Plants that fill lubricants into 20 litre pails need a palletizing robot arm on its own stand, with a gripper for the pails. Stacking by hand means lifting 19 kg some 1,500 times an hour from an oily floor. A specialist maker of handling machines will build the robot and sell it through dealers. It must therefore arrive ready to bolt down, and two fitters must be able to change any motor on site.

Full pails arrive upright in rows of four, 330 mm apart. Each is 370 mm tall and 300 mm across its rim. They must stay upright, and none may fall if air or power fails. Empty pallets run on a conveyor beneath the robot. Buyers also fit their own tools, so the tool face follows ISO 9409-1 with a 125 mm pitch circle. Supply is 380 V three-phase and air at 6 bar; the control cabinet is separate. ISO 10218-1 applies, including a mechanical stop for the turning axis at full load and speed.

No single part may need tooling above €10,000. Assembly has one hall crane and one press.

| Item | Target or limit |
|---|---|
| Volume | 300 a year |
| Load on the tool face, gripper included | 130 kg |
| Four full pails | 77 kg |
| Reach, turning axis to tool axis | at least 2,700 mm |
| Finished stack with its pallet, at 2,300 mm | 1,650 mm high, four layers |
| Swing | at least 320° |
| Rate | 1,500 pails an hour |
| Repeatability | ±0.5 mm |
| Conveyor with pallet under the robot | 1,150 mm wide, 700 mm high |
| Floor area of the stand | 2,000 × 2,000 mm |
| Mass, complete without cabinet | 1,900 kg |
| Works cost without cabinet | €40,000 |

The designer's answer:

**What a row of pails asks of the arm**

Four full pails weigh 77 kg, which leaves 53 kg of the 130 for the gripper. At 1,500 pails an hour a row may take 9.6 s. Pails stay upright, so the tool needs three positions and a turn about the vertical: four driven axes.

The discs that meet the pails' lids hang 493 mm below the wrist pivot. To set the bottom layer the pivot works at about 1,035 mm, and to clear the third layer with the fourth by 100 mm, at about 2,245 mm. The shoulder belongs about midway. The stand's bed is at 924 mm and the shoulder 750 mm above it, at 1,674 mm.

**Keeping the elbow motor off the elbow**

A motor at the elbow is the simple layout. With its reducer it weighs 100 kg, which adds 100 × 9.81 × 1.2 = 1.2 kN m at the shoulder. The shoulder would also carry the forearm's moment, of which the payload alone makes 130 × 9.81 × 1.3 = 1.7 kN m.

Instead, both motors face each other on the turret's cheeks, on one axis. One swings the lower arm. The other swings a 550 mm crank, whose rod pulls the upper arm's tail. The shoulder then feels the outboard weight only at the elbow. By estimated masses that is 290 kg × 9.81 × 1.2 m = 3.4 kN m, plus about 1 kN m for the lower arm. I design for 4.5 kN m, against a reducer rated at 4.9. The motor supplies 4,500 / (176.5 × 0.8) = 32 of its 48 N m.

The elbow drive needs only about 2.4 kN m. It still gets the same motor and reducer, because one set of spares suits the dealers and one order suits the cost aim.

**Arm lengths**

The controller keeps the angle between the arms within 40° to 155°, so that no linkage folds flat. Arms of 1,200 and 1,300 mm span 2,441 mm at 155°. With 300 mm from waist to shoulder and 250 mm from wrist to tool, reach is 2,991 mm. Arms of 1,050 and 1,150 mm would give 2,698 mm and miss the target.

**Level without a fifth motor**

A driven tilt axis would work, but costs another servo, reducer and drive. Two parallelograms, joined by a bell crank at the elbow, hold the wrist level for the price of castings, pins and bearings.

The pin positions matter. A front pin straight above its pivot would lose all leverage with the upper arm 90° down. At 235 mm forward and 230 mm up, the lever never falls below 88 mm between 20° above level and 120° below. The rear pin, 390 mm back and 215 mm up, keeps at least 160 mm.

**Iron inboard, aluminium outboard**

The upper arm is estimated at 48 kg in A356. The same shape in iron would weigh 127 kg and add 79 × 9.81 × 1.2 = 930 N m, which breaks the shoulder's rating. Upper arm, wrist housing, bell crank, levelling rod and upper link are therefore A356, heat-treated to T6. Base, turret, side wall, lower arm, crank and drive rod are ductile iron, where stress and stiffness count for more than weight.

All are sand castings. Dies for parts this long exceed the tooling limit, and welded boxes would take labour 300 times a year. Sand casting asks for 1.5° draft, core openings and 4 mm of stock on machined faces.

**Pins that must not work loose**

With the arms at 155°, the drive rod's lever shrinks to 550 × sin 155° = 232 mm. At the drive's 12,250 N m peak it pulls 53 kN. The bearings' middle lies 41 mm from the pin's flange seat, so the seat takes 2.2 kN m. Four M10 clamp it with 168 kN and keep it shut up to about 2.4 kN m. A 400 mm crank would make that 3.0 kN m and open the joint. At the buffer's 157° mine already makes 2.3, and torqued screws scatter by more than what is left. The least preload must be worked out, and larger screws fitted if it falls short.

Every pivot of the arm's linkage has a preloaded pair of taper roller bearings. Plain bushes would need running clearance at each of nine pivots, which the repeatability target can't spare.

**A full turn, with cables through the middle**

The waist motor stands beside the axis and drives a hollow reducer through a 22-tooth pinion and 88-tooth wheel, 142:1 in all. A motor on the axis would block the cables. They pass a fixed tube as loose cores and thin screened pairs, with an air hose, 745 mm free; half a turn twists them 180 / 0.745 = 242° a metre. Whether they last at that twist is to be tested. Beyond the waist the loom climbs the far side of the arm, with a loop at each joint.

At full reach the inertia is about 2,200 kg m². The 7,800 N m peak gives 3.5 rad/s², so a 95° swing takes 1.4 s at up to 120°/s. The same inertia holds ½ × 2,200 × 2.09² = 4.8 kJ. A runaway drive that still pushes while a stop gives way by 85 mm, at 270 mm from the axis, adds 7,800 × 0.085 / 0.27 = 2.5 kJ. The stop must absorb both, 7.3 kJ.

Two crush tubes, each 120 mm long, are to do this, one for each direction. Round a fixed block they and the dog would cost at least 63° of swing and leave under 300°. So the dog pushes a slide along a curved slot, to 12° past its middle, before it meets a tube, and the waist keeps its full 360°.

**The wrist and the row of hooks**

Turning the row 90° in 1.4 s needs about 60 N m (19 kg m² × 3.2 rad/s²); the flange drive gives 500. At that pace it turns buyers' own tools, with their loads, up to 500 / 3.2 = 156 kg m². The motor stands between two open frames. Their tie bar slides out sideways, and the motor then lifts off four screws.

Vacuum cups would drop the pails when the supply fails. Four hooks a pail reach under the rim instead. Each hook lies outside its pivot, so the pail's weight draws it shut. One 50 mm cylinder a pail works the hooks, through valves that keep their position without current. Slotted extrusion and laser-cut plates keep this frame cheap.

**A stand over the conveyor**

The arm and gripper take about 1,210 kg, leaving 690 for the stand. A plain 40 mm slab across the whole frame would weigh 725 kg. I use 100 × 100 × 5 mm square tube, which needs only sawing and welding, under a 25 mm top plate of 950 × 1,100 mm. The bed is milled after welding. The stand comes to about 430 kg.

**Assembly and service**

The waist is built upside down, turned over and bolted to the stand. Crank, lower arm and their drives follow, then the upper arm, wrist, upper link, bell crank, rods and gripper, and last the loom with its connector plate and the floor cover. Link pins are pressed home through open eyes, so the force bypasses the bearings; the caps go in afterwards. The levelling rod's upper pin is drawn in on studs. Each motor comes off with four screws. At shoulder and elbow the brake comes off with it, so the arm must be slung first. Gauge pins reset the zeros.

**Check against the brief**

- Load, 130 kg: not met in the wrist housing, whose notch is too weak. The shoulder uses 92% of its reducer's rating by estimated masses, so the arm's parts must be weighed to confirm it; the castings' strength is to be worked out and tested. Pails and a gripper estimated at 50 kg make 127 kg, so only 3 kg is spare and the gripper must be weighed too.
- Reach: met, 2,991 mm.
- Stack at 2,300 mm: met; at its middle the end layers need 95° to 96° between the arms, and 121° at most a row further out.
- Swing: met, 360°.
- Rate: to be tested. The planned moves take 7.6 s a row, or 1,890 pails an hour. They set down near the second layer; the bottom one takes longer. Reducer life and motor heating at that pace are unproven and must be worked out over the whole cycle; the shoulder's motor can lift continuously at only 75°/s.
- Repeatability: to be tested.
- Conveyor: met, with 1,300 mm between foot plates and 800 mm under the beams.
- Floor area: met, 1,550 × 1,800 mm over the foot plates.
- Mass: met by estimate, 1,640 kg; to be weighed.
- Tool face and supplies: met, with six M10 on 125 mm, an 80 mm pilot, 380 V motors and 6 bar cylinders.
- Ready to bolt down: met, built on its stand with 16 holes for M20 anchors.
- Assembly with one crane and one press: not met. The crane holds crank and lower arm until their brakes do, yet their 42 kg motors need it too, so a prop must be added, which the upper arm needs too until its drive rod is on. The press must also reach the pins on the standing arm, so it needs a portable ram.
- Motor change on site: met, with the arm slung for shoulder and elbow; a main motor weighs 42 kg, so it needs a hoist too.
- Holding pails without air or power: to be tested.
- Waist stop and the rest of ISO 10218-1: the stop is not met, the rest is to be tested. The stop relies on a tube folding at about 60 kN over 85 mm, and the tube is scrap afterwards. That takes only 5.1 of the 7.3 kJ, so before release the tubes must be made to fold at 100 kN over the same 85 mm, which takes 100 × 0.085 = 8.5 kJ and allows for an inertia that is only estimated. Dog, slide, base, turret and the waist reducer's bearing must be worked out for the first fold, which takes more force than the rest, and the stop tested.
- Works cost and tooling limit: not costed. Shared drives, passive levelling, sand castings and stock tube serve it, but quotes must settle both.

Two castings need watching. The turret's near cheek is worst off under the shoulder reducer, so no further hole may go there. The wrist housing has a notch estimated at 210 MPa with all drives at peak. Sand-cast A356 can yield below that even in T6, at about 165 MPa. The notch must therefore be strengthened before release, to stay below that with a margin and, in daily work, below the alloy's fatigue strength of about 60 MPa, and then tested; the added weight comes off the shoulder's last 8%. The model still has the weak notch and the waist stop's tubes that fold at about 60 kN.

design.py (build123d, millimetres) builds the pieces and their assembly, and ends with product, the parts list, where each made piece names the folder of its shop programs. Its other words: bodies: what moves as one, the first standing still; joins: how the copies of a body hold; joints: a tree, each at 0 in the pose drawn; stops: copies that meet at the end of a range; loops: pins that close a linkage; couples: gears, screws, belts and cables; followers: pushed along until they touch; order: each copy with the way it comes from, and how far; show: about six seconds of the product at work; stands: false if it is held, hung or bolted down; mounted: what a wall, door or bench holds; pushed: stays until it is moved on; carries: the load of its use; yearly: how many are made in a year; spec: the ratings, loads, sizes and flows of such a product; drives: what moves each axis; tools: tool points with their payload; harnesses: wires and cables with their ends, holds and runs, cut to length. Part 1 of 4:

FILE: design.py
"""Four-axis palletizing robot, 130 kg, on its pedestal, with a gripper for four pails.

Arm pieces are drawn with X along the link, Y across it and Z along the pivots, toward the bell crank's side.
"""
from collections import defaultdict, namedtuple
from functools import cache
from math import acos, asin, atan2, cos, degrees, dist, hypot, pi, radians, sin, tan

from build123d import *


# ---- Skeleton and pose
TABLE_H, TOP_T, BED_T = 900, 25, 24  # the top plate, and its milled bed under the base
MOUNT_Z = TABLE_H + BED_T
SHOULDER_X, SHOULDER_H = 300, 750
LOWER_L, UPPER_L = 1200, 1300
CRANK_L = 550
REAR_PIN, FRONT_PIN = (-390, 215), (235, 230)  # short sides of the two levelling parallelograms
FLANGE_X = 250
WAIST_TURN, LOWER_LEAN, UPPER_DIP, GRIPPER_TURN = 16, 3, 29, -17
LEAN_BACK, LEAN_FORWARD, UPPER_HIGH, UPPER_LOW, ARMS_OPEN = 40, 85, 20, 120, 155  # the controller's limits
OVERRUN, LOW_OVERRUN = 2, 1  # from those limits to the buffers; less at the upper arm's low end, where its back nears the wrist motor

# ---- Shop practice
DRAFT = 1.5
STOCK = 4  # on cast faces that are machined
LEAD = 1  # lead-in chamfers
PLAY = 0.04  # comes off spigots and journals
CLIP_PAD = 11
PRESS = 0.09  # goes onto pressed caps
SLIP = 0.1  # goes onto the milled seats of the bought reducers
END_PLAY = 0.2  # is ground off plates that swing on shoulder screws
SQUEEZE = 0.2  # of the thickness of O-rings and gasket
TIGHT = 0.03  # comes off the seats of outer rings (N7) and keys (P9)
PITCH = {3: 0.5, 4: 0.7, 5: 0.8, 6: 1, 8: 1.25, 10: 1.5, 12: 1.75, 16: 2, 20: 2.5}
CLEAR = {3: 3.4, 4: 4.5, 5: 5.5, 6: 6.6, 8: 9, 10: 11, 12: 13.5, 16: 17.5, 20: 22}

# ---- Bought drives and bearings, to the outer sizes of their catalogues
Motor = namedtuple("Motor", "side spigot pcd screw shaft shaft_l flange stack brake encoder key tip")
BIG_MOTOR = Motor(180, 114.3, 200, 12, 35, 79, 18, 260, 335, 400, (10, 8, 50), 10)
SMALL_MOTOR = Motor(130, 110, 145, 8, 22, 57, 12, 125, 165, 200, (6, 6, 32), 6)
MOTOR_SPIGOT_H, MOTOR_COLLAR = 3, 4
Reducer = namedtuple("Reducer", "od spigot carrier bore flange top pcd screw count")
WAIST_RV = Reducer(440, 385, 340, 138, (65, 93), 108, 415, 12, 16)
ARM_RV = Reducer(325, 284, 250, 58, (65, 95), 110, 305, 12, 16)
WRIST_RV = Reducer(222, 190, 160, 42, (18, 33), 72, 206, 8, 16)
Taper = namedtuple("Taper", "bore od width cup cone roller count angle lean apex along")
LINK_BEARING = Taper(40, 68, 19, 14.5, 19, 6.6, 22, 13.86, 12.36, -114.3, 126.2)  # 32008
HUB_BEARING = Taper(60, 100, 30, 23, 30, 9.4, 23, 14.83, 13.3, -157.7, 176.5)  # 33112
EYE_BORE, HUB_BORE = LINK_BEARING.od - TIGHT, HUB_BEARING.od - TIGHT
GEAR_BORE, GEAR_JOURNAL, GEAR_RELIEF = 150.02, 120.012, (141, 2)  # 6824: H7 for the standing ring, k5 for the turning one, which the shoulder clears
Circlip = namedtuple("Circlip", "groove slot thickness inside")
EYE_CLIP, HUB_CLIP = Circlip(71, 2.65, 2.5, 59), Circlip(103.5, 3.15, 3, 87)  # DIN 472, 68 and 100
FACE_CORD, FACE_GROOVE = 4, 6  # O-rings on the reducers' output faces, and the width of their grooves
BUFFER_D, BUFFER_H, NOSE_BUFFER_H, CRANK_BUFFER_D = 80, 22, 50, 70
ZERO_D = 10  # gauge pins line up these holes across the joints, to set the encoders' zeros

# ---- Link pivots: an overhung pin in a boss carries an eye
EYE_R, EYE_W, EYE_SEAT, EYE_PORT, EYE_CORE = 48, 76, 31, 19, 60
BOSS_R, BOSS_W, BOSS_DEEP, BOSS_ROOM, BOSS_CORE, PIVOT_GAP = 49, 66, 29, 67, 42, 3
DRIVE_BOSS_W = 80  # the drive rod's pins carry the upper arm, and have longer seats
DRIVE_BOSS_BACK = DRIVE_BOSS_W - BOSS_W / 2
PIN_SHANK, PIN_FLANGE, PIN_SUNK, PIN_PRESS = 50, 78, 6, 0.06
CAP_D, CAP_T, CAP_SUNK = 70, 5, 5
LINK_Z = 219  # inner face of the levelling links' eyes
POST_Z = LINK_Z + EYE_W + PIVOT_GAP

# ---- Elbow and wrist pivots
HUB_R, HUB_SEAT, HUB_CORE, HUB_GAP = 84, 42, 88, 4
ELBOW_HALF, WRIST_HALF, FORK_HALF, FRAME_HALF = 100, 70, 212, 118
SHAFT_HEAD, NUT_ROOM, HUB_CAP_D, EAR_R = 80, 100, 112, 63
EAR_SCREWS, SHAFT_SCREWS = (102, 4, 45), (46, 3, 0)  # pitch circle, count, first angle
BELL_HUB_R = 72
SHORT_SPACER, LONG_SPACER = 2 * (WRIST_HALF - HUB_SEAT), 2 * (ELBOW_HALF - HUB_SEAT)

# ---- Base
BASE_H, BASE_SIDE, BASE_FLANGE, BASE_WALL = 200, 720, 32, 18
BASE_R, BASE_NECK_R, BASE_SHOULDER, BASE_PAD_H, BASE_DECK = 310, 232, 160, 164, 30
BASE_REAR, BOX_HALF, BOX_H = -460, 285, 142
BASE_BOLTS = [(sx * a, sy * b) for a, b in ((325, 220), (220, 325)) for sx in (1, -1) for sy in (1, -1) if sx * a != -325] + [(-310, 325), (-310, -325)]
BASE_DOWELS, DOWEL_SUNK = [(165, 332), (-165, -332)], 18
DOG_R, DOG_AT, DOG_W, DOG_EAR_X, DOG_EAR_R, DOG_EAR_T = 266, -96, 56, 64, 19, 22
TRACK_R, TRACK_HALF, TRACK_LIP, TRACK_Z, TRACK_UNDERCUT = 270, 34, 8, 112, 16  # the curved T-slot of the waist's trailing stop
SLIDE_PLAY, SLIDE_TONGUE, SLIDE_TRAVEL, SLIDE_ENTRY = 0.2, 38, 12, 34
CRUSH_D, CRUSH_WALL, CRUSH_L, CRUSH_HOLE, CRUSH_AT = 40, 2.5, 120, 45, 35  # a crush tube lies at each end of the slot
BASE_EYES = [(x, s * y) for x, y in ((-390, 125), (245, 105)) for s in (1, -1)]  # M16 for eye bolts, which come out once the robot stands
BASE_ZERO = (270, 0)
PORT_W, PORT_H, PORT_Z = 430, 76, 76  # opening behind the connector plate
PILOT = 3  # depth of the seats that centre the reducers' carriers

# ---- Turret; heights from its underside
TURRET_Z = MOUNT_Z + BASE_H - PILOT + WAIST_RV.flange[1]
AXIS_H = MOUNT_Z + SHOULDER_H - TURRET_Z
OUTPUT_Z = 95  # the arm reducers' output faces, from the middle plane
CHEEK_IN, CHEEK_OUT, CHEEK_R = 106, OUTPUT_Z + ARM_RV.flange[0], 172
WALL_IN, WALL_OUT = 254, 284
FLOOR_LOW, FLOOR_TOP, DOME_R, DOME_H, PAD_H, GEAR_ROOM = 30, 58, 222, 96, 131, 68
NOSE_X, NOSE_H, NOSE_PAD_R, FLOOR_EDGE = 462, 196, 32, 292
MODULE, PINION_TEETH, WHEEL_TEETH = 3, 22, 88
WAIST_MOTOR_AT = 235
PLATE_R, PLATE_RIM, PLATE_HUB_R, PLATE_H = 170, 36, 139, 75
WEB_REAR, WEB_FRONT, WEB_H, WEB_LOW = 292, 336, 306, 226  # ties the cheeks together; it carries the buffer of the lower arm's heel, and is low under the crank's
WEB_TIP = 26  # the web's high half tapers, so that it ends softly under the shoulder's reducer
HEEL_R, HEEL_Y, HEEL_OUT, HEEL_TIP, HEEL_T = 194, 55, 88, 220, 62  # heels on lower arm and crank
CRANK_HEEL_FACE, CRANK_HEEL_OUT, CHEEK_LUG_T = 15, 96, 45

# ---- Lower arm: x, front, rear, half width, depth of the dish in its front
LOWER_ROWS = [(215, -182, 64, 210, 26), (300, -164, 48, 202, 34), (650, -154, 72, 202, 36), (1000, -150, 102, 206, 34), (1310, -150, 116, 206, 34)]
LOWER_ROOM = [(220, -160, 40, 170, 29), (310, -164, 48, 202, 34), (650, -154, 72, 202, 36), (880, -151, 92, 202, 35), (1070, -150, 105, 170, 34)]
LOWER_NECK = (178, -174, 44, 135, 6)  # the box's solid floor tapers into the foot
LOWER_WALL, LOWER_HOLES, LOWER_HOLE_D = 10, (435, 627, 819), 90
FORK_X, FORK_FLOOR, FORK_IN, FORK_R, FOOT_R, FOOT_IN = 1035, 1016, 176, 98, 145, 18
TAIL_NOTCH = [(905, 0, 50), (FORK_X + 30, 0, 86)]  # takes the upper arm's tail at full reach

# ---- Upper arm: x, underside, back, half width
UPPER_ROWS = [(-550, -40, 42, 27), (-350, -42, 118, 29), (-150, -60, 205, 74), (0, -68, 245, 92), (150, -20, 248, 94), (380, 0, 197, 90),
              (620, -16, 152, 80), (850, -44, 122, 67), (1080, -70, 92, 65), (1300, -78, 72, 64)]
UPPER_WALL, UPPER_HOLLOW = 13, (-470, 1200)
UPPER_HOLES, UPPER_HOLE_D = (260, 640, 1060), 70  # core holes in the far side

# ---- Rods: length, bow, depth, distance of the knees from the ends, bays between the knees
LEVELLING_ROD, DRIVE_ROD, UPPER_LINK = (LOWER_L, 0, 70, 345, 2), (LOWER_L, 90, 76, 250, 3), (UPPER_L, 62, 84, 200, 3)
INBOARD, CROSSED = (-1, -1), (-1, 1)  # the way each eye's cap faces
ROD_W, ROD_WEB, ROD_FLANGE = 56, 14, 11

# ---- Wrist; heights from its pivot
WRIST_LOW, WRIST_DECK, DRUM_R, DRUM_BORE = -118, -68, 122, 186
WRIST_ZERO_D = 6  # holes in drum and flange, which a two-pin gauge lines up
MOUNT_T, MOUNT_H = 16, 70  # the wrist motor's mount
FLANGE_D, FLANGE_T, TOOL_PCD, TOOL_PILOT, TOOL_DOWEL = 160, 40, 125, 80, 10  # ISO 9409-1-125-6-M10

LOW, HIGH = (Align.CENTER, Align.CENTER, Align.MIN), (Align.CENTER, Align.CENTER, Align.MAX)


# ======== Outlines, drafted bodies and machined features

def polar(r, angle, x=0, y=0):
    return x + r * cos(radians(angle)), y + r * sin(radians(angle))


def ring(pcd, count, first=0, x=0, y=0):
    return [polar(pcd / 2, first + 360 * k / count, x, y) for k in range(count)]


def grid(a, b, x=0, y=0):
    return [(x + sx * a, y + sy * b) for sx, sy in ((1, 1), (-1, 1), (-1, -1), (1, -1))]


def corners(points, r=0):
    """The circles (x, y, r) that round an anticlockwise polygon; a point may carry its own radius. Hollow corners get a negative one."""
    circles = []
    for a, b, c in zip([points[-1], *points], points, [*points[1:], points[0]]):
        u, v = ((Vector(*p[:2]) - Vector(*b[:2])).normalized() for p in (a, c))
        radius = b[2] if len(b) > 2 else r
        centre = Vector(*b[:2]) + (u + v).normalized() * (radius / sin(acos(u.dot(v)) / 2))
        circles.append((centre.X, centre.Y, radius if v.cross(u).Z > 0 else -radius))
    return circles


def cove(a, b, r):
    """The hollow arc that leads from circle a to circle b."""
    gap, p, q = dist(a[:2], b[:2]), a[2] + r, b[2] + r
    return *polar(p, degrees(atan2(b[1] - a[1], b[0] - a[0]) - acos((gap * gap + p * p - q * q) / (2 * gap * p))), *a[:2]), -r


def sector(radius, half, first, last, r):
    """The circles of a strip that curves round the origin. Each end, (angle, offset), is parallel to the radius at that angle, and lies so far anticlockwise of it."""
    def corner(at, end, s):
        return *polar(at, end[0] + degrees(asin((end[1] + s * r) / at))), r

    inner, outer = radius - half, radius + half
    return [corner(outer - r, first, 1), (0, 0, outer), corner(outer - r, last, -1), corner(inner + r, last, -1), (0, 0, -inner), corner(inner + r, first, 1)]


def belt(circles, inset=0.0):
    """The arcs (x, y, r, first angle, sweep) of a belt that runs anticlockwise round the circles."""
    ways = [degrees(atan2(b[1] - a[1], b[0] - a[0]) - acos(round((a[2] - b[2]) / dist(a[:2], b[:2]), 12))) for a, b in zip(circles, [*circles[1:], circles[0]])]
    return [(x, y, r - inset, come, (go - come) % 360 if r > inset else -((come - go) % 360)) for (x, y, r), come, go in zip(circles, [ways[-1], *ways], ways)]


def outline(circles, inset=0.0, plane=Plane.XY):
    """The face within such a belt."""
    if len(circles) == 1:
        return plane * Face(Wire.make_circle(circles[0][2] - inset, Plane((*circles[0][:2], 0))))
    arcs, edges = belt(circles, inset), []
    for (x, y, r, come, sweep), (u, v, s, go, _) in zip(arcs, [*arcs[1:], arcs[0]]):
        edges.append(Edge.make_three_point_arc(*[polar(r, come + sweep * k / 2, x, y) for k in range(3)]))
        if dist(polar(r, go, x, y), polar(s, go, u, v)) > 0.001:
            edges.append(Edge.make_line(polar(r, go, x, y), polar(s, go, u, v)))
    return plane * Face(Wire(edges))


def drafted(circles, low, parting, high, edge=0, plane=Plane.XY, inset=0, draft=DRAFT):
    """A body that is widest at its parting and tapers to low and high, where its edges are rounded."""
    levels = sorted({low, parting, high})
    with BuildPart() as body:
        loft([outline(circles, inset + abs(z - parting) * tan(radians(draft)), plane.offset(z)) for z in levels], ruled=True)
        if edge:
            rims = body.edges().group_by(Axis(plane.origin, plane.z_dir))
            fillet([e for z, rim in ((low, rims[0]), (high, rims[-1])) if z != parting for e in rim], edge)
    return body.part.solid()


def row_at(rows, x):
    """The row at x, on a smooth curve through the rows that never overshoots them."""
    rates = [[(v - u) / (b[0] - a[0]) for u, v in zip(a, b)] for a, b in zip(rows, rows[1:])]
    slopes = [rates[0], *([2 * p * q / (p + q) if p * q > 0 else 0 for p, q in zip(a, b)] for a, b in zip(rates, rates[1:])), rates[-1]]
    k = max([0] + [i for i in range(len(rows) - 1) if rows[i][0] <= x])
    h = rows[k + 1][0] - rows[k][0]
    t = (x - rows[k][0]) / h
    return [(1 + 2 * t) * (1 - t) ** 2 * a + t * (1 - t) ** 2 * h * p + t * t * (3 - 2 * t) * b + t * t * (t - 1) * h * q
            for a, b, p, q in zip(rows[k], rows[k + 1], slopes[k], slopes[k + 1])]


def lofted(rows, section, wall=0, span=None, count=17):
    """A smooth body along X; with a wall, the room inside it."""
    first, last = span or (rows[0][0], rows[-1][0])
    steps = [row_at(rows, first + (last - first) * k / (count - 1)) for k in range(count)]
    with BuildPart() as body:
        loft([outline(section(*row[1:]), wall, Plane.YZ.offset(row[0])) for row in steps])
    return body.part.solid()


Cut = namedtuple("Cut", "kind side level spots d depth cored turn", defaults=(0, 0))
"""A round machined feature, entered from a side such as "+Z", whose mouth lies at that coordinate's level; spots are the other two coordinates.
face: takes off what stands above the level; seat: a fit with a lead-in; mouth: one end of a fit that a line cut finishes in one pass; groove: in a face; recess: in a bore's wall;
slot: an end mill runs from the first spot to the second; bore, drill, ream, tap; clamp, and the kinds that begin with jig, are made in a drill jig.
cored: the diameter that is there before, or that a groove leaves. turn: the whole feature is turned about Z."""


def way(side):
    return Vector(*[(axis == side[1]) * (1 if side[0] == "+" else -1) for axis in "XYZ"])


def on(side, level, spots):
    """Places on a face, with z pointing out of it."""
    k = "XYZ".index(side[1])
    return [Plane((*spot[:k], level, *spot[k:]), x_dir=(0, 1, 0) if k == 0 else (1, 0, 0), z_dir=way(side)).location for spot in spots]


def mouths(cut):
    return [Rot(0, 0, cut.turn) * place for place in on(cut.side, cut.level, cut.spots)]


def tap_drill(cut):
    """Diameter and depth of a tapped hole's core."""
    return round(cut.d - PITCH[cut.d] + 0.01, 1), cut.depth + 3 * PITCH[cut.d]


def machine(cuts):
    """Cuts the features into the part that is being built."""
    tools = []
    for cut in cuts:
        r, deep = cut.d / 2, cut.depth
        if cut.kind == "slot":
            ends = [place.position for place in mouths(cut)]
            tools.append(Solid.extrude(outline([(end.X, end.Y, r) for end in ends], plane=Plane.XY.offset(cut.level)), -deep * way(cut.side)))
            continue
        if cut.kind == "face":
            flank = [(r, deep), (r, 0)]
        elif cut.kind in ("seat", "mouth"):
            flank = [(r + LEAD, 0), (r, -LEAD), (r, -deep)]
        elif cut.kind.endswith("tap"):
            core, drilled = tap_drill(cut)
            flank = [(r, 0), (r, -deep), (core / 2, -deep), (core / 2, -drilled)]
        else:
            flank = [(r, 0), (r, -deep)]
        inner = cut.cored if cut.kind == "groove" else 0
        tool = turned([(inner, flank[0][1]), *[(2 * x, z) for x, z in flank], (inner, flank[-1][1])])
        tools += [place * tool for place in mouths(cut)]
    add(tools, mode=Mode.SUBTRACT)


def turned(profile):
    """A body of revolution about Z from its (diameter, z) corners."""
    with BuildPart() as body:
        with BuildSketch(Plane.XZ):
            with BuildLine():
                Polyline([(d / 2, z) for d, z in profile], close=True)
            make_face()
        revolve(axis=Axis.Z)
    return body.part


def other(side):
    return ("-" if side[0] == "+" else "+") + side[1]


def pin_seat(side, level, spots, width=BOSS_W):
    """Takes a link pin's flange and its pressed shank."""
    return [Cut("face", side, level, spots, 2 * BOSS_R + 2, STOCK), Cut("bore", side, level, spots, PIN_FLANGE + 1, PIN_SUNK, BOSS_CORE - 2),
            Cut("seat", side, level - sum(way(side)) * PIN_SUNK, spots, PIN_SHANK, width - BOSS_DEEP - PIN_SUNK + STOCK + 1, BOSS_CORE)]


def boss_cuts(side, level, spots, sunk=0, width=BOSS_W):
    """A link pin's boss: the pin enters from side, its end plate and cap from behind."""
    back = level - sum(way(side)) * width
    return [*pin_seat(side, level, spots, width),
            Cut("face", other(side), back, spots, 2 * BOSS_R + 2, STOCK), Cut("bore", other(side), back, spots, BOSS_ROOM, BOSS_DEEP, BOSS_CORE - 2),
            Cut("seat", other(side), back, spots, CAP_D, CAP_T + sunk, BOSS_ROOM)]


def boss_core(spot, low, width=BOSS_W):
    return drafted([(*spot, BOSS_CORE / 2 + 0.5)], low - 25, low + BOSS_W / 2, low + width + 25, draft=1.2)


def clamp_holes(side, level, spots, depth):
    """Reamed in one jig for M6 fitted bolts, which hold and locate a casting in all its set-ups"""
    return Cut("clamp", side, level, spots, 7, depth)


def clip_cuts(side, level, spots):
    return [Cut("face", side, level, spots, 2 * CLIP_PAD + 4, STOCK), Cut("tap", side, level, spots, 6, 12)]


def line_bore(spot, low, high, boss_r, d, cored, wall=None):
    """Faced and roughed from both ends, then bored right through from one."""
    ends = [cut for side, level in (("+Z", high), ("-Z", low)) for cut in (
        Cut("face", side, level, [spot], 2 * boss_r + 2, STOCK, cored - 2), Cut("mouth", side, level, [spot], d, (wall or (high - low) / 2) + 1, cored))]
    return [*ends, Cut("line", "-Z", low, [spot], d, high - low)]


def shaft_cuts(spot, inner, outer):
    """The bores of a fork, with the shaft plate's screws on its far side."""
    return [*line_bore(spot, -outer, outer, EAR_R, SHAFT_HEAD, SHAFT_HEAD - 2 * STOCK, outer - inner), Cut("tap", "-Z", -outer, ring(*EAR_SCREWS, *spot), 8, 18)]


def hub_cuts(spot, low, high, radius, between):
    """One bore for two taper roller bearings and their seals, with a circlip behind each cup and a grease nipple between them."""
    first = low + HUB_SEAT
    return [*line_bore(spot, low, high, radius, HUB_BORE, HUB_CORE), Cut("jig tap", "-Y", -radius, [(spot[0], first + between / 2)], 10, radius - HUB_BEARING.od / 2 + 4),
            *[Cut("recess", side, level + sum(way(side)) * (HUB_CLIP.slot - HUB_CLIP.thickness), [spot], HUB_CLIP.groove, HUB_CLIP.slot, HUB_BORE)
              for side, level in (("-Z", first), ("+Z", first + between))]]


def case_screws(rv, x=0, y=0):
    return ring(rv.pcd, rv.count, 0, x, y)


def motor_screws(motor, x=0, y=0):
    return ring(motor.pcd, 4, 45, x, y)


CARRIER_SCREWS, CARRIER_DOWEL = [spot for k, spot in enumerate(ring(200, 20)) if k % 10], [(100, 0)]
OUTPUT_RING, OUTPUT_SUMP, OUTPUT_DRAIN = 230, 150, (-65, 72)  # the O-ring's bore, the hollow that gathers the used grease, and its way out
KEEP_SCREWS, KEEP_SUNK = ring(ARM_RV.pcd, 2, 101.25), 9  # hold an arm reducer in its cheek until the motor plate is on
WAIST_CRANKS, CRANK_BORE, CRANK_RING = ring(265, 3), 24, 42  # the waist reducer's open crankshaft bores and their O-rings' seats
CORD = 3
CORD_GROOVE = ((1 - SQUEEZE) * CORD, 4)  # depth and width for the O-rings
WAIST_SCREWS = ring(280, 12, 15)
TUBE_D, TUBE_L, TUBE_FLANGE, TUBE_SCREWS = 100, 200, 10, ring(118, 4, 45)  # the waist's cable tube
PORT_SCREWS = [(y, PORT_Z + z) for y in (-PORT_W / 2 - 10, 0, PORT_W / 2 + 10) for z in (-48, 48)]
WAIST_MOTOR = polar(MODULE * (PINION_TEETH + WHEEL_TEETH) / 2, WAIST_MOTOR_AT)
J2 = (SHOULDER_X, AXIS_H)
POST = (SHOULDER_X + REAR_PIN[0], AXIS_H + REAR_PIN[1])
CENTRE = [(0, 0)]


def face_groove(side, level, bore):
    return Cut("groove", side, level, CENTRE, bore + 2 * FACE_CORD, (1 - SQUEEZE) * FACE_CORD, bore + 2 * (FACE_CORD - FACE_GROOVE))


def drain_cuts(side, level, seat, z, turn, d, length):
    """A radial grease drain at height z. Its plug and bonded seal bear on a flat, which is milled from that side at the radius seat"""
    half = round(3 * seat ** 0.5)
    return [Cut("slot", side, level, [(seat + 10, -half), (seat + 10, half)], 20, abs(level - z) + 11, turn=turn),
            Cut("jig", "+X", seat, [(0, z)], d, length, turn=turn), Cut("jig tap", "+X", seat, [(0, z)], 10, 12, turn=turn)]


def output_drain(side, rim):
    s, (x, z) = sum(way(side)), OUTPUT_DRAIN
    return drain_cuts(side, s * (OUTPUT_Z + PILOT + STOCK), rim, s * z, 180, 8.5, rim + x)


def output_cuts(side, rim):
    """The sealed face that an arm reducer's carrier is bolted and dowelled to; grease that has passed the reducer leaves at the rim."""
    s, (x, z) = sum(way(side)), OUTPUT_DRAIN
    return [Cut("face", side, s * (OUTPUT_Z + PILOT), CENTRE, 2 * FOOT_R - 10, STOCK), Cut("seat", side, s * (OUTPUT_Z + PILOT), CENTRE, ARM_RV.carrier + SLIP, PILOT),
            Cut("bore", side, s * OUTPUT_Z, CENTRE, OUTPUT_SUMP, PILOT), face_groove(side, s * OUTPUT_Z, OUTPUT_RING),
            Cut("tap", side, s * OUTPUT_Z, CARRIER_SCREWS, 16, 31), Cut("ream", side, s * OUTPUT_Z, CARRIER_DOWEL, 16, 20),
            Cut("drill", side, s * OUTPUT_Z, [(x, 0)], 10, OUTPUT_Z - z + 6), *output_drain(side, rim)]


HEEL_FACE = WEB_REAR - BUFFER_H - SHOULDER_X
LOWER_HEEL, CRANK_HEEL = 180 - LEAN_BACK - OVERRUN, UPPER_LOW + LOW_OVERRUN  # from the link's axis; at its buffer the first points straight down, the second straight back


def heel(angle, points):
    return corners([polar(v, angle + 90, *polar(u, angle)) for u, v in points], 12)


ZERO_R, ZERO_AT, ZERO_LEAN, ZERO_DIP = 203, 230, 20, 75


def heel_zero(link=0, x=0, y=0):
    """A gauge pin passes cheek and heel when the lower arm leans back by ZERO_LEAN, or the upper arm dips by ZERO_DIP; link is that link's direction then."""
    return [polar(ZERO_R, ZERO_AT - link, x, y)]


# ======== Castings: each is its outer body, less its cored rooms, less its machined features

BASE_BOX = corners(grid(-BASE_REAR / 2 - 42, BOX_HALF, BASE_REAR / 2 - 38), 40)
STOP_AT = DOG_AT + 180
CRUSH_ANGLES = {s: STOP_AT + s * CRUSH_AT for s in (-1, 1)}
CRUSH_SCREWS = [polar(s * CRUSH_HOLE, angle + 90, *polar(TRACK_R, angle)) for s, angle in CRUSH_ANGLES.items()]
CLAMP_L, CLAMP_W, CLAMP_H, CLAMP_AXIS, CLAMP_PITCH = 50, 30, 39, 18, 33  # DIN 3015-1 size 3, with its cover plate
CLAMP_SCREWS = ring(CLAMP_PITCH, 2)
BASE_CLIP, BASE_CLIP_TURN, BASE_CLIP_H, EARTH_SPOT = (-172, -129), 45, 85, (-340, 215)
BASE_CLAMP_SCREWS = ring(CLAMP_PITCH, 2, BASE_CLIP_TURN, *BASE_CLIP)
WAIST_DRAIN = drain_cuts("+Z", BASE_H + STOCK, BASE_NECK_R - 4, 183, 0, 8.5, BASE_NECK_R - 4 - WAIST_CRANKS[0][0])


def track(half, beyond=0, r=10):
    """A strip along the stop's slot, to the far ends of the crush tubes or beyond."""
    return sector(TRACK_R, half, *[(angle, s * (CRUSH_L / 2 + beyond)) for s, angle in CRUSH_ANGLES.items()], r)


STOP_BAY = track(TRACK_HALF + BASE_WALL, 24)
STOP_SLOT, STOP_UNDERCUT = track(TRACK_HALF - TRACK_LIP), track(TRACK_HALF, -20, 20)
# The lips are cut away where the tubes fold, just far enough to let the slide in; its heel stays under them through a tube's whole stroke
CRUSH_POCKETS = [sector(TRACK_R, TRACK_HALF, *sorted([(angle, s * CRUSH_L / 2), (STOP_AT + s * (SLIDE_ENTRY - CRUSH_AT + SLIDE_TRAVEL), s * (CRUSH_L / 2 - 7))]), 10) for s, angle in CRUSH_ANGLES.items()]


@cache
def base_body():
    half = BASE_SIDE / 2
    with BuildPart() as base:
        flange = corners([(half, half - 95), (half - 95, half), (-half, half, 30), (-half, -half, 30), (half - 95, -half), (half, 95 - half)], 40)
        add(drafted([(0, 0, BASE_R)], -STOCK, -STOCK, BASE_SHOULDER, 22))
        add(drafted([(0, 0, BASE_NECK_R)], BASE_SHOULDER - 5, BASE_SHOULDER - 5, BASE_H + STOCK))
        fillet(base.edges(Select.NEW), 10)
        add(drafted(BASE_BOX, -STOCK, -STOCK, BOX_H, 10))
        add(drafted(flange, -STOCK, -STOCK, BASE_FLANGE, 6))
        add(drafted(STOP_BAY, -STOCK, -STOCK, BASE_SHOULDER - 1, 5, inset=-4))
        add(drafted(STOP_SLOT, TRACK_Z + STOCK, BASE_SHOULDER + 1, BASE_SHOULDER + 1, 3, inset=STOCK), mode=Mode.SUBTRACT)
        add([drafted([(*spot, r)], BOX_H - 2, BOX_H - 2, BASE_PAD_H + STOCK) for spot, r in ((BASE_ZERO, 14), *[(eye, 20) for eye in BASE_EYES])])
        with Locations((BASE_REAR + 10, 0, -STOCK)):  # pad of the connector plate
            Box(20, PORT_W + 50, BOX_H - 2, align=LOW)
    return base.part


@cache
def base_rooms():
    with BuildPart() as room:
        with PolarLocations(0, 3, -90, 270):  # the flange is relieved between its corners; the wall's foot bears all round, on flange sealant
            add(drafted(corners(grid(90, 150, BASE_SIDE / 2 - 10), 20), -30, -STOCK, 8, draft=20))
        add([drafted(wall, -STOCK, -STOCK, 10, inset=-beyond) for wall, beyond in (([(0, 0, BASE_R)], 2), (BASE_BOX, 2), (STOP_BAY, 6))], mode=Mode.SUBTRACT)
        add(drafted([(0, 0, BASE_R - BASE_WALL)], -40, -STOCK, BASE_SHOULDER - BASE_WALL, 10))
        add(drafted([(0, 0, BASE_NECK_R - 30)], 100, 100, BASE_H - BASE_DECK - 3, 10))
        add(drafted(BASE_BOX, -40, -STOCK, BOX_H - BASE_WALL, 6, inset=BASE_WALL))
        add(drafted([(0, 0, 47)], 150, 150, BASE_H + 40))
        add(drafted(STOP_BAY, TRACK_Z - BASE_WALL - 4, BOX_H + 10, BOX_H + 10, 6), mode=Mode.SUBTRACT)
        extrude(outline(corners(grid(PORT_W / 2, PORT_H / 2, 0, PORT_Z), 15), plane=Plane.YZ.offset(BASE_REAR - 10)), 50, dir=(1, 0, 0))
        add([drafted([(*spot, 14) for spot in spots], BASE_CLIP_H, BASE_H - 20, BASE_H - 20) for spots in (BASE_CLAMP_SCREWS, [EARTH_SPOT])], mode=Mode.SUBTRACT)
        add([drafted([(*spot, 28)], BOX_H - BASE_WALL, BOX_H + 10, BOX_H + 10) for spot in BASE_EYES[2:]], mode=Mode.SUBTRACT)
    return room.part


BASE_CUTS = [clamp_holes("+Z", BASE_FLANGE, [(335, 0), (-125, 335), (-90, -335), (90, -335)], BASE_FLANGE),
             Cut("face", "-Z", 0, [(-50, 0)], 1100, STOCK), Cut("drill", "-Z", 0, BASE_BOLTS, CLEAR[20], BASE_FLANGE), Cut("ream", "-Z", 0, BASE_DOWELS, 16, BASE_FLANGE + 1),
             Cut("face", "-Z", BASE_H - BASE_DECK, WAIST_SCREWS, 28, STOCK),
             Cut("face", "+Z", BASE_H, CENTRE, 2 * BASE_NECK_R + 2, STOCK, 90), Cut("seat", "+Z", BASE_H, CENTRE, WAIST_RV.carrier + SLIP, PILOT, 90),
             Cut("seat", "+Z", BASE_H - PILOT, CENTRE, TUBE_D + 2, PILOT + 1, 90),
             Cut("drill", "+Z", BASE_H - PILOT, WAIST_SCREWS, CLEAR[16], BASE_DECK), Cut("tap", "+Z", BASE_H - PILOT, TUBE_SCREWS, 6, 14),
             Cut("face", "+Z", BASE_FLANGE - 2, BASE_BOLTS, 42, STOCK),
             Cut("tap", "+Z", TRACK_Z, CRUSH_SCREWS, 6, 13), Cut("jig", "+X", TRACK_R + TRACK_HALF + BASE_WALL + 2, [(0, TRACK_Z + 4)], 8, BASE_WALL + 3, turn=STOP_AT),  # drains the slot
             Cut("face", "+Z", BASE_PAD_H, [*BASE_EYES, BASE_ZERO], 42, STOCK), Cut("tap", "+Z", BASE_PAD_H, BASE_EYES, 16, 27), Cut("ream", "+Z", BASE_PAD_H, [BASE_ZERO], ZERO_D, 14),
             Cut("bore", "+Z", BASE_H - PILOT, WAIST_CRANKS, CRANK_RING, CORD_GROOVE[0]), Cut("drill", "+Z", BASE_H - PILOT, WAIST_CRANKS[:1], 10, 20),
             *WAIST_DRAIN, Cut("jig tap", "-X", BASE_REAR, PORT_SCREWS, 6, 12), Cut("jig tap", "-Z", BASE_CLIP_H, [*BASE_CLAMP_SCREWS, EARTH_SPOT], 6, 14)]


def make_base():
    with BuildPart() as base:
        add(base_body())
        add(base_rooms(), mode=Mode.SUBTRACT)
        for pocket in (STOP_SLOT, *CRUSH_POCKETS, STOP_UNDERCUT):
            extrude(outline(pocket, plane=Plane.XY.offset(TRACK_Z)), TRACK_UNDERCUT if pocket is STOP_UNDERCUT else BASE_H - TRACK_Z, dir=(0, 0, 1), mode=Mode.SUBTRACT)
        machine(BASE_CUTS)
    return base.part


CHEEK = [(105, 75, 30), (350, 75, 30), (446, 150, 28), (450, 186, 20), (452, 278, -64), (*J2, CHEEK_R)]
NOSE = corners([(286, 46, 4), (366, 46), (470, 134), (470, NOSE_H - 6), (286, NOSE_H - 6)], 18)
WALL_SCREWS, WALL_DOWELS = [(-80, 76), (10, 76), (100, 76), (214, 76), (214, 240)], [(-35, 76), (214, 160)]
WAIST_PORTS = [(-160, 60), (-60, 160)]
BOOT_SEAT, BOOT_Z, BOOT_SKIRT, BOOT_H, BOOT_WALL = 112, 116, 14, 50, 3  # the collar round the cable tube, and the boot in it
LOOM_POST, LOOM_POST_H, CHEEK_CLIP = (100, 0), 200, (112, 150)
POST_CLAMP_SCREWS = ring(CLAMP_PITCH, 2, 90, *LOOM_POST)
WEB_TOPS = [[(WEB_FRONT, WEB_LOW, 100), (WEB_REAR + WEB_TIP, WEB_H, 14), (WEB_REAR, WEB_H)], [(WEB_FRONT, WEB_LOW, 30), (WEB_REAR, WEB_LOW)]]
WEBS = [corners([(WEB_REAR, 70), (WEB_FRONT, 70), *top], 10) for top in WEB_TOPS]
# The crank's heel meets a buffer under a lug of the far cheek when the upper arm is down, and its end one on a post when the upper arm is up
CHEEK_LUG, CHEEK_LUG_Z = (SHOULDER_X - HEEL_R, CHEEK_IN - CRANK_BUFFER_D / 2 - 2), AXIS_H + CRANK_HEEL_FACE + BUFFER_H
CHEEK_LUG_TOP = CHEEK_LUG_Z + CHEEK_LUG_T
FAR_CHEEK = [*CHEEK, (141, CHEEK_LUG_TOP + 12, -10), (90, CHEEK_LUG_TOP - 22, 24), (96, CHEEK_LUG_Z - 10, 30), (50, 370, -62)]
CRANK_END = polar(CRANK_L, 180 + UPPER_HIGH + OVERRUN, *J2)
CRANK_POST, CRANK_POST_H = (round(CRANK_END[0]) + 7, -5), round(CRANK_END[1]) - BOSS_R - NOSE_BUFFER_H
HEEL_BUFFERS = [(-HEEL_Y, AXIS_H - HEEL_R)]
TURRET_EYES = [(polar(205, 146), DOME_H), ((385, 0), NOSE_H)]  # M16 for eye bolts, and their heights
DOG_SPOT, DOG_Z = polar(DOG_R, DOG_AT), FLOOR_LOW - 2
DOG_SCREWS = [polar(s * DOG_EAR_X, DOG_AT + 90, *DOG_SPOT) for s in (1, -1)]


def cheeks():
    """The two cheeks, the web that is blended into them, and the lug for the crank's buffer."""
    mid = (CHEEK_IN + CHEEK_OUT) / 2
    with BuildPart() as pair:
        extrude(outline(WEBS[0], plane=Plane.XZ.offset(-4)), mid, dir=(0, -1, 0))
        extrude(outline(WEBS[1], plane=Plane.XZ), mid - 3, dir=(0, 1, 0))
        add([drafted(rim, *sorted((s * CHEEK_IN, s * mid, s * (CHEEK_OUT - 3))), 6, Plane.XZ) for rim, s in ((CHEEK, 1), (FAR_CHEEK, -1))])
        fillet(pair.edges(Select.NEW), 12)
        lug = corners([(69, CHEEK_LUG_Z, 2), (150, CHEEK_LUG_Z), (150, CHEEK_LUG_TOP), (69, CHEEK_LUG_TOP, 22)], 6)
        extrude(outline(lug, plane=Plane.XZ.offset(-mid)), mid - CHEEK_LUG[1] + CRANK_BUFFER_D / 2, dir=(0, -1, 0))
    return pair.part


@cache
def turret_body():
    side, mid = Plane.XZ, (CHEEK_IN + CHEEK_OUT) / 2
    with BuildPart() as turret:
        add(drafted([(0, 0, 250), (-102, 30 - FLOOR_EDGE, 30), (242, 30 - FLOOR_EDGE, 30), (335, -135, 36), (335, 135, 36)], FLOOR_LOW, FLOOR_LOW + 10, FLOOR_TOP - 6, 6))
        add(drafted([(0, 0, DOME_R)], FLOOR_TOP - 8, FLOOR_TOP - 8, DOME_H - 6, 14))  # over the waist gears
        fillet(turret.edges(Select.NEW), 8)
        add(drafted([(0, 0, 246)], -STOCK, FLOOR_LOW + 4, FLOOR_LOW + 4, draft=25))
        add(drafted([(0, 0, 92)], FLOOR_TOP, FLOOR_TOP, DOME_H + 6))
        add(drafted([(0, 0, BOOT_SEAT / 2 + 10)], DOME_H, DOME_H, BOOT_Z))
        lugs = [(*spot, 18) for spot in motor_screws(BIG_MOTOR, *WAIST_MOTOR)]
        add(drafted([c for a, b in zip(lugs, [*lugs[1:], lugs[0]]) for c in (a, cove(a, b, 90))], FLOOR_TOP - 8, FLOOR_TOP - 8, PAD_H + STOCK))  # motor pad
        add(drafted([(*spot, 14) for spot in POST_CLAMP_SCREWS], DOME_H - 10, DOME_H - 10, LOOM_POST_H))
        add(drafted([(*spot, DOG_EAR_R) for spot in DOG_SCREWS], DOG_Z - STOCK, FLOOR_LOW + 2, FLOOR_LOW + 2))
        seat = corners([(-104, 44), (236, 44), (236, 268), (194, 268), (194, 98), (-104, 98)], 8)  # for the side wall
        extrude(outline(seat, plane=side.offset(WALL_IN - 36)), 34, dir=side.z_dir)
        with Locations(*on("-Y", 3 - WALL_IN, WALL_SCREWS)):
            Cylinder(20, 3 + STOCK, align=LOW)
        add(drafted([(224, 18 - WALL_IN, 14), (312, 18 - CHEEK_OUT, 14)], 46, 46, 262, draft=1))  # buttress
        extrude(outline(corners(grid(12, 110, 255, 154), 6), plane=side.offset(200)), FLOOR_EDGE - 200, dir=side.z_dir)
        add(cheeks())
        for s in (1, -1):
            extrude(outline([(*J2, ARM_RV.od / 2 + 1)], plane=side.offset(s * mid)), CHEEK_OUT + STOCK - mid, dir=side.z_dir * s)
        extrude(outline([(*CHEEK_CLIP, CLIP_PAD)], plane=side.offset(-mid)), CHEEK_OUT + STOCK - mid, dir=(0, 1, 0))
        with Locations((SHOULDER_X, 0, AXIS_H + CHEEK_R - 6)):  # flats to stand on while the underside is milled
            Box(2 * CHEEK_R, 2 * CHEEK_OUT, 10, align=LOW, mode=Mode.SUBTRACT)
        extrude(outline(NOSE, plane=side), mid, both=True)
        add([drafted([(*spot, 22)], height - 46, height - 46, height + STOCK) for spot, height in TURRET_EYES])
        add(drafted([(NOSE_X, 0, NOSE_PAD_R)], NOSE_H - 28, NOSE_H - 28, NOSE_H + STOCK))
        add(drafted([(*CRANK_POST, BUFFER_D / 2 + 4)], FLOOR_LOW + 12, FLOOR_LOW + 12, CRANK_POST_H + STOCK))
    return turret.part


@cache
def turret_rooms():
    with BuildPart() as rooms:
        extrude(outline([(*J2, ARM_RV.spigot / 2 - 5)], plane=Plane.XZ), CHEEK_OUT + 10, both=True)
        extrude(outline(corners([(338, 84), (368, 84), (448, 148, 8), (448, 168, 8), (338, 168)], 12), plane=Plane.XZ), CHEEK_OUT + 10, both=True)
        extrude(outline([(200, 180, 45), (200, 200, 45)], plane=Plane.XZ), CHEEK_OUT - 1, both=True)  # cable ways
        add(drafted([(0, 0, WAIST_RV.spigot / 2 - 4)], -STOCK - 1, -STOCK - 1, GEAR_ROOM, 6))
        add([drafted([(0, 0, 55)], GEAR_ROOM - 5, GEAR_ROOM - 5, PAD_H + 10), drafted([(*WAIST_MOTOR, 44)], 32, PAD_H + 10, PAD_H + 10)])
    return rooms.part


TURRET_CUTS = [clamp_holes("+Z", FLOOR_TOP - 6, [(262, 50), (262, -50), *[polar(238, angle) for angle in (80, 120, 160, 204)]], 60),
               *[clamp_holes(side, s * (CHEEK_OUT - 3), [(122, 205), (135, 300), (255, 280), (375, 215)], 52) for side, s in (("+Y", 1), ("-Y", -1))],
               Cut("face", "-Z", 0, CENTRE, 470, STOCK, 370), Cut("seat", "-Z", 0, CENTRE, WAIST_RV.spigot + SLIP, 18, 375), Cut("tap", "-Z", 0, case_screws(WAIST_RV), 12, 25),
               Cut("seat", "-Z", GEAR_ROOM, CENTRE, GEAR_BORE, 16, 106), Cut("bore", "-Z", GEAR_ROOM + 16, CENTRE, *GEAR_RELIEF, 106),
               Cut("seat", "-Z", GEAR_ROOM + 16 + GEAR_RELIEF[1], CENTRE, 120, 12, 106), Cut("bore", "-Z", DOME_H, CENTRE, BOOT_SEAT, PAD_H + STOCK + 1 - DOME_H, 104),
               Cut("face", "+Z", PAD_H, [WAIST_MOTOR], 240, STOCK, 84),
               Cut("seat", "+Z", PAD_H, [WAIST_MOTOR], BIG_MOTOR.spigot, 5, 86), Cut("tap", "+Z", PAD_H, motor_screws(BIG_MOTOR, *WAIST_MOTOR), 12, 25),
               Cut("face", "+Z", NOSE_H, [(NOSE_X, 0)], 2 * NOSE_PAD_R + 2, STOCK), Cut("tap", "+Z", NOSE_H, [(NOSE_X, 0)], 10, 18),
               *[cut for side, s in (("-Y", -1), ("+Y", 1)) for cut in (
                   Cut("face", side, s * CHEEK_OUT, [J2], ARM_RV.od + 4, STOCK, ARM_RV.spigot - 10),
                   Cut("seat", side, s * CHEEK_OUT, [J2], ARM_RV.spigot + SLIP, CHEEK_OUT - CHEEK_IN + 1, ARM_RV.spigot - 10),
                   Cut("tap", side, s * CHEEK_OUT, case_screws(ARM_RV, *J2), 12, 30), Cut("tap", side, s * CHEEK_OUT, [(SHOULDER_X - s * x, AXIS_H + z) for x, z in KEEP_SCREWS], 8, 18))],
               Cut("face", "-Y", -WALL_IN, WALL_SCREWS, 42, STOCK), Cut("tap", "-Y", -WALL_IN, WALL_SCREWS, 16, 24), Cut("ream", "-Y", -WALL_IN, WALL_DOWELS, 16, 20),
               *[Cut("slot", "-Z", DOG_Z - STOCK - 1, [(DOG_R + x, s * (DOG_EAR_X + DOG_EAR_R)) for s in (1, -1)], 20, STOCK + 1, turn=DOG_AT) for x in (10, 0, -10)],
               Cut("tap", "-Z", DOG_Z, DOG_SCREWS, 16, 28), Cut("ream", "-Z", DOG_Z, [DOG_SPOT], 16, 18),
               Cut("face", "+Z", CRANK_POST_H, [CRANK_POST], BUFFER_D + 6, STOCK), Cut("tap", "+Z", CRANK_POST_H, [CRANK_POST], 10, 18),
               Cut("face", "+Z", DOME_H - 8, WAIST_PORTS, 26, STOCK), Cut("tap", "+Z", DOME_H - 8, WAIST_PORTS, 10, 24),
               Cut("jig", "+Z", CHEEK_LUG_TOP, [CHEEK_LUG], CLEAR[10], CHEEK_LUG_T - 20), Cut("jig tap", "+Z", CHEEK_LUG_Z + 20, [CHEEK_LUG], 10, 23),
               Cut("jig tap", "-X", WEB_REAR, HEEL_BUFFERS, 10, 18), Cut("ream", "+Z", FLOOR_TOP - 6, [BASE_ZERO], ZERO_D, 24),
               *[Cut("ream", side, s * (CHEEK_OUT - 3), heel_zero(0, *J2), ZERO_D, CHEEK_OUT - CHEEK_IN) for side, s in (("+Y", 1), ("-Y", -1))],
               *[cut for spot, height in TURRET_EYES for cut in (Cut("face", "+Z", height, [spot], 44, STOCK), Cut("tap", "+Z", height, [spot], 16, 27))],
               Cut("jig tap", "+Z", LOOM_POST_H, POST_CLAMP_SCREWS, 6, 14), *clip_cuts("+Y", CHEEK_OUT, [CHEEK_CLIP])]


def make_turret():
    with BuildPart() as turret:
        add(turret_body())
        add(turret_rooms(), mode=Mode.SUBTRACT)
        machine(TURRET_CUTS)
    return turret.part


DOG_L = TURRET_Z + DOG_Z - (MOUNT_Z + BASE_PAD_H + 6)
DOG_ROWS = [(-DOG_L, DOG_W / 2 - 17, 16.3), (36 - DOG_L, DOG_W / 2 - 17, 17), (-DOG_EAR_T - 5, 27, 18.27), (-DOG_EAR_T, 31, 18.4)]  # z, half length between the round ends, radius
DOG_EARS = [(s * DOG_EAR_X, 0) for s in (1, -1)]
DOG_SEAT_D, DOG_SEAT_Z = 26, 2 - DOG_EAR_T  # spot faces for the screws' heads, DIN 974


@cache
def stop_dog_body():
    """Hangs under the turret, and tapers to the round-ended nose that meets the stop slide; it has 220 MPa while a crush tube folds."""
    with BuildPart() as dog:
        loft([outline([(-half, 0, r), (half, 0, r)], plane=Plane.XY.offset(z)) for z, half, r in DOG_ROWS], ruled=True)
        add(drafted([(*ear, DOG_EAR_R) for ear in DOG_EARS], -DOG_EAR_T, 0, STOCK))
    return dog.part


STOP_DOG_CUTS = [Cut("face", "+Z", 0, CENTRE, 2 * (DOG_EAR_X + DOG_EAR_R) + 2, STOCK), Cut("face", "-Z", DOG_SEAT_Z, DOG_EARS, DOG_SEAT_D, STOCK),
                 Cut("jig", "+Z", 0, DOG_EARS, CLEAR[16], DOG_EAR_T + 1), Cut("jig ream", "+Z", 0, CENTRE, 16, 23)]


def make_stop_dog():
    with BuildPart() as dog:
        add(stop_dog_body())
        machine(STOP_DOG_CUTS)
    return dog.part


# The dog pushes the slide along its slot, so that the waist has a full turn; 2 degrees past the limit the slide meets a crush tube.
# The tube holds the drive's peak torque (29 kN). In a crash it folds at about 60 kN over 85 mm, which takes the 4.8 kJ of the loaded arm
# at full reach and speed, and is then changed. Foot, body and tongue of the slide, and their heights
SLIDE_ENDS = [(s * (CRUSH_AT - SLIDE_TRAVEL), -s * CRUSH_L / 2) for s in (-1, 1)]
SLIDE_TIERS = [(sector(TRACK_R, TRACK_HALF - 1, *SLIDE_ENDS, 3), TRACK_UNDERCUT - SLIDE_PLAY),
               (sector(TRACK_R, TRACK_HALF - TRACK_LIP - SLIDE_PLAY / 2, *SLIDE_ENDS, 3), BASE_SHOULDER - TRACK_Z),
               (sector(TRACK_R, TRACK_HALF - TRACK_LIP - 1, (0, -SLIDE_TONGUE / 2), (0, SLIDE_TONGUE / 2), 3), BASE_H - 2 - TRACK_Z)]
CRUSH_CUTS = [Cut("jig", "+X", CRUSH_D / 2, [(0, s * CRUSH_HOLE) for s in (1, -1)], 8.2, CRUSH_D + 1)]  # one takes the shoulder screw, the other starts the first fold

def make_stop_slide():
    with BuildPart() as slide:
        for tier, height in SLIDE_TIERS:
            extrude(outline(tier, plane=Plane((-TRACK_R, 0, 0))), height, dir=(0, 0, 1))
    return slide.part


def make_crush_tube():
    with BuildPart() as tube:
        Cylinder(CRUSH_D / 2, CRUSH_L)
        Hole(CRUSH_D / 2 - CRUSH_WALL)
        machine(CRUSH_CUTS)
    return tube.part


POST_ROWS = [(440, -58, 42, WALL_OUT - 4, 20), (585, -64, 40, POST_Z + 26, 58), (618, -78, 42, POST_Z + 40, 38), (665, -88, 38, POST_Z + 48, 46)]  # z, x, half length, outer face, thickness
SIDE_WINDOW = corners([(4, 196, 7), (104, 372, 60), (104, 548, 14), (4, 548, 30)])
CABLE_SLOT = [(166, 136, 24), (166, 232, 24)]


@cache
def side_wall_body():
    """Carries the levelling rod's post, and is hollowed round the motor plate."""
    rim = [(-114, 64, 8), (232, 64, 8), (232, 277, 8), (*J2, -CHEEK_R - 3), (182, 612, 8), (-80, 594, 20)]
    with BuildPart() as wall:
        add(drafted(rim, WALL_IN + 2, WALL_IN + 2, WALL_OUT, 5))
        add([drafted([(*spot, 18)], WALL_IN - STOCK, WALL_IN + 2, WALL_IN + 2) for spot in WALL_SCREWS])
        loft([outline(corners(grid(half, thick / 2, x, out - thick / 2), 8), plane=Plane.XZ.offset(-z)) for z, x, half, out, thick in POST_ROWS], ruled=True)
        add(drafted([(*POST, BOSS_R)], POST_Z - STOCK, POST_Z - STOCK, POST_Z + BOSS_W + STOCK))
        for opening in (SIDE_WINDOW, CABLE_SLOT):
            add(drafted(opening, WALL_IN - STOCK - 1, WALL_OUT + 1, WALL_OUT + 1), mode=Mode.SUBTRACT)
    return wall.part


SIDE_WALL_CUTS = [clamp_holes("+Z", WALL_OUT, [(-60, 130), (110, 180), (-60, 400), (60, 584)], 40),
                  Cut("face", "-Z", WALL_IN, WALL_SCREWS, 38, STOCK), Cut("drill", "-Z", WALL_IN, WALL_SCREWS, CLEAR[16], 32), Cut("ream", "-Z", WALL_IN, WALL_DOWELS, 16, 21),
                  Cut("face", "+Z", WALL_OUT - 16, WALL_SCREWS, 26, 17), *boss_cuts("-Z", POST_Z, [POST])]


def make_side_wall():
    with BuildPart() as wall:
        add(side_wall_body())
        add(boss_core(POST, POST_Z), mode=Mode.SUBTRACT)
        machine(SIDE_WALL_CUTS)
    return wall.part


@cache
def motor_plate_body():
    with BuildPart() as plate:
        add(drafted([(0, 0, PLATE_R)], -STOCK, -STOCK, PLATE_RIM, 5))
        add(drafted([(0, 0, PLATE_HUB_R)], PLATE_RIM - 1, PLATE_RIM - 1, PLATE_H + STOCK, 12))
        fillet(plate.edges(Select.NEW), 3)
    return plate.part


def grease_room():
    return drafted([(0, 0, 122)], -30, -STOCK, 44, 10, draft=3)


PLATE_PORTS = [(0, 104), (0, -104)]
MOTOR_PLATE_CUTS = [clamp_holes("+Z", PLATE_H + STOCK, PLATE_PORTS + CENTRE, 40), clamp_holes("+Z", PLATE_RIM, ring(ARM_RV.pcd, 4, 11.25), PLATE_RIM + STOCK),
                    Cut("face", "-Z", 0, CENTRE, 2 * PLATE_R + 2, STOCK, 236), Cut("seat", "-Z", 0, CENTRE, ARM_RV.spigot + SLIP, 16, 238),
                    Cut("drill", "-Z", 0, case_screws(ARM_RV), CLEAR[12], PLATE_RIM),
                    Cut("face", "+Z", PLATE_H, CENTRE, 2 * PLATE_HUB_R, STOCK), Cut("bore", "+Z", PLATE_H, CENTRE, 58, 32),
                    Cut("seat", "+Z", PLATE_H, CENTRE, BIG_MOTOR.spigot, 5, 58), Cut("seat", "+Z", PLATE_H - 5, CENTRE, LINK_BEARING.od, 9, 58),
                    Cut("tap", "+Z", PLATE_H, motor_screws(BIG_MOTOR), 12, 20), Cut("face", "+Z", PLATE_RIM - 13, case_screws(ARM_RV), 20, 14),
                    Cut("tap", "+Z", PLATE_H, PLATE_PORTS, 10, 35)]


def make_motor_plate():
    with BuildPart() as plate:
        add(motor_plate_body())
        add(grease_room(), mode=Mode.SUBTRACT)
        machine(MOTOR_PLATE_CUTS)
    return plate.part


def lower_section(front, rear, half, dish):
    """A box with drafted sides and a dished front."""
    slope = tan(radians(DRAFT))
    side = [(rear, half - rear * slope, 28), (0, half, 300), (front, half + front * slope, 28), (front, half - 58, 30), (front + dish, 58, 24)]
    return corners(side + [(y, -z, r) for y, z, r in side[::-1]])


ELBOW = [(LOWER_L, 0)]
LOWER_CLIPS, LOWER_CLIP_Z = [(340, 0), (620, 0), (880, 0)], -208
LUG_X, LUG_Y, FOOT_RIM = 148, -222, FOOT_R - 4
TAIL_BUFFER = polar(CRANK_L, ARMS_OPEN + OVERRUN, LOWER_L, -BOSS_R - BUFFER_H)  # meets the upper arm's tail
LOWER_EYES = [(0, s * (FORK_IN + 14)) for s in (1, -1)]  # M12 for eye bolts
ELBOW_SEAT, ELBOW_TILT = (957, -119), -46  # the closing buffer's seat lies parallel to the upper arm's underside as that meets it
ELBOW_SEAT_AT = polar(ELBOW_SEAT[1], 90 - ELBOW_TILT, *polar(ELBOW_SEAT[0], -ELBOW_TILT))
ELBOW_STUD = Cut("jig tap", "+X", ELBOW_SEAT_AT[0], [(ELBOW_SEAT_AT[1], 0)], 10, 18, turn=ELBOW_TILT)


def on_seat(along, out=0):
    return polar(out, ELBOW_TILT, *polar(along, ELBOW_TILT + 90, *ELBOW_SEAT))


def elbow_wedge():
    """Stands out of the lower arm's front, under the seat."""
    with BuildPart() as wedge:
        extrude(outline(corners([(872, -112), on_seat(-46, 3), on_seat(8, 3)], 2)), 50, both=True)
        add(drafted(corners(grid(55, 44, 925), 20), 108, 108, 160, 0, Plane.XZ), mode=Mode.INTERSECT)
    return wedge.part


def lower_arm_root():
    """The foot, blended into the tapered floor of the box."""
    with BuildPart() as root:
        loft([outline(lower_section(*row[1:]), plane=Plane.YZ.offset(row[0])) for row in (LOWER_NECK, LOWER_ROWS[0])], ruled=True)
        add(drafted([(0, 0, FOOT_R), (190, -128, 22), (190, 6, 22), (160, 48, -20)], FOOT_IN, OUTPUT_Z + 1, OUTPUT_Z + 1, 6))
        fillet(root.edges(Select.NEW), 12)
    return root.part


@cache
def lower_arm_body():
    with BuildPart() as arm:
        add(lofted(LOWER_ROWS, lower_section))
        extrude(outline([(100, -190, 30), (FORK_X + 10, -20, 150), (LOWER_L, 0, FORK_R), (FORK_X + 30, 20, 100), (100, 90, 30)]), 250, both=True, mode=Mode.INTERSECT)  # the ears' round ends
        with Locations((LOWER_L, 0)):
            Cylinder(EAR_R, 2 * (FORK_HALF + STOCK))
        with Locations(*on("-Z", 20 + LOWER_CLIP_Z, LOWER_CLIPS)):
            Cylinder(CLIP_PAD, 20 + STOCK, align=LOW)
        add(lower_arm_root())
        add(drafted(heel(LOWER_HEEL, [(20, -132), (HEEL_TIP, HEEL_FACE - HEEL_T), (HEEL_TIP, HEEL_FACE), (20, HEEL_FACE)]), FOOT_IN + 8, HEEL_OUT, HEEL_OUT, 5))
        add(drafted([(0, 0, FOOT_R - 8)], OUTPUT_Z - 5, OUTPUT_Z - 5, OUTPUT_Z + PILOT + STOCK))
        add(drafted([(0, 0, FOOT_R - 24)], FOOT_IN - 1, FOOT_IN - 1, 48, 8), mode=Mode.SUBTRACT)
        add(drafted(corners([(LUG_X - 30, LUG_Y), (LUG_X + 30, LUG_Y), (250, -135), (228, -100), (LUG_X - 5, -130)], 10), -52, 0, 52, 6))  # stop lug
        add(elbow_wedge())
        add(drafted([(TAIL_BUFFER[0], 0, 44)], -TAIL_BUFFER[1], -68, -68, 0, Plane.XZ, draft=5))
    return arm.part


@cache
def lower_arm_rooms():
    with BuildPart() as room:
        extrude(outline(corners(grid(170, FORK_IN, FORK_FLOOR + 170), 24), plane=Plane.XZ.offset(-130)), 370, dir=(0, -1, 0))  # the fork
        add(drafted(TAIL_NOTCH, -125, -60, -60, plane=Plane.XZ))
        with Locations(*on("+Z", ELBOW_HALF + HUB_GAP, ELBOW), *on("-Z", -ELBOW_HALF - HUB_GAP, ELBOW)):
            Cone(58, 74, 90, align=LOW, mode=Mode.SUBTRACT)
        with Locations(*ELBOW):
            Cylinder(SHAFT_HEAD / 2 - STOCK, 2 * FORK_HALF + 60)
        add(lofted(LOWER_ROOM, lower_section, LOWER_WALL, count=13))
        extrude(outline(corners(grid(10, 50, ELBOW_SEAT[0] - 17, -108), 6)), FORK_HALF, both=True, mode=Mode.SUBTRACT)  # rib and boss behind the buffer's seat
        extrude(outline(corners([on_seat(-30, 3), on_seat(43, 3), on_seat(43, -14), (ELBOW_SEAT[0] - 20, -80)], 3)), 42, both=True, mode=Mode.SUBTRACT)
        extrude(outline(corners([on_seat(-56), (on_seat(-56)[0] + 3, -230), (FORK_X, -230), on_seat(108)], 4)), ELBOW_HALF, both=True)  # room for the buffer's stroke
        add(drafted([(TAIL_BUFFER[0], 0, 33)], 25 - TAIL_BUFFER[1], -50, -50, 8, Plane.XZ, draft=5))  # hollows the post of the tail's buffer
        with Locations(*on("-Y", -50, [(x, 0) for x in LOWER_HOLES])):
            Cone(LOWER_HOLE_D / 2 + 2, LOWER_HOLE_D / 2 - 2, 150, align=LOW)
    return room.part


LOWER_ARM_CUTS = [clamp_holes("+Z", OUTPUT_Z + 1, [(152, 10), (140, -95)], 80), *[clamp_holes(side, s * FORK_HALF, [(1085, 45), (1085, -85)], 50) for side, s in (("+Z", 1), ("-Z", -1))],
                  *output_cuts("+Z", FOOT_RIM), *shaft_cuts(*ELBOW, ELBOW_HALF + HUB_GAP, FORK_HALF), *clip_cuts("-Z", LOWER_CLIP_Z, LOWER_CLIPS),
                  ELBOW_STUD, Cut("jig tap", "+Y", TAIL_BUFFER[1], [(TAIL_BUFFER[0], 0)], 10, 18),
                  Cut("jig tap", "+X", LOWER_L + FORK_R, LOWER_EYES, 12, 22), Cut("ream", "+Z", HEEL_OUT, heel_zero(90 + ZERO_LEAN), ZERO_D, 64)]


def make_lower_arm():
    with BuildPart() as arm:
        add(lower_arm_body())
        add(lower_arm_rooms(), mode=Mode.SUBTRACT)
        machine(LOWER_ARM_CUTS)
    return arm.part


def upper_section(under, back, half):
    lean = half * tan(radians(DRAFT + 0.5))
    return corners([(back, 0, 100), (back - lean, half), (under + lean, half), (under, 0, 100), (under + lean, -half), (back - lean, -half)], min(26, 0.6 * half))


UPPER_WINDOWS = [(x, round(sum(row_at(UPPER_ROWS, x)[1:3]) / 2)) for x in UPPER_HOLES]
BACK_CLIPS = [(x, round(row_at(UPPER_ROWS, x)[2]) + 9) for x in (300, 480)]
UPPER_PAD = corners([(140, -15), (400, -15), (305, 21, 30), (215, 14, 30)], 2)  # doubles the wall where it meets the closing buffer
SIDE_CLIP, SIDE_CLIP_Z = (810, 70), -76
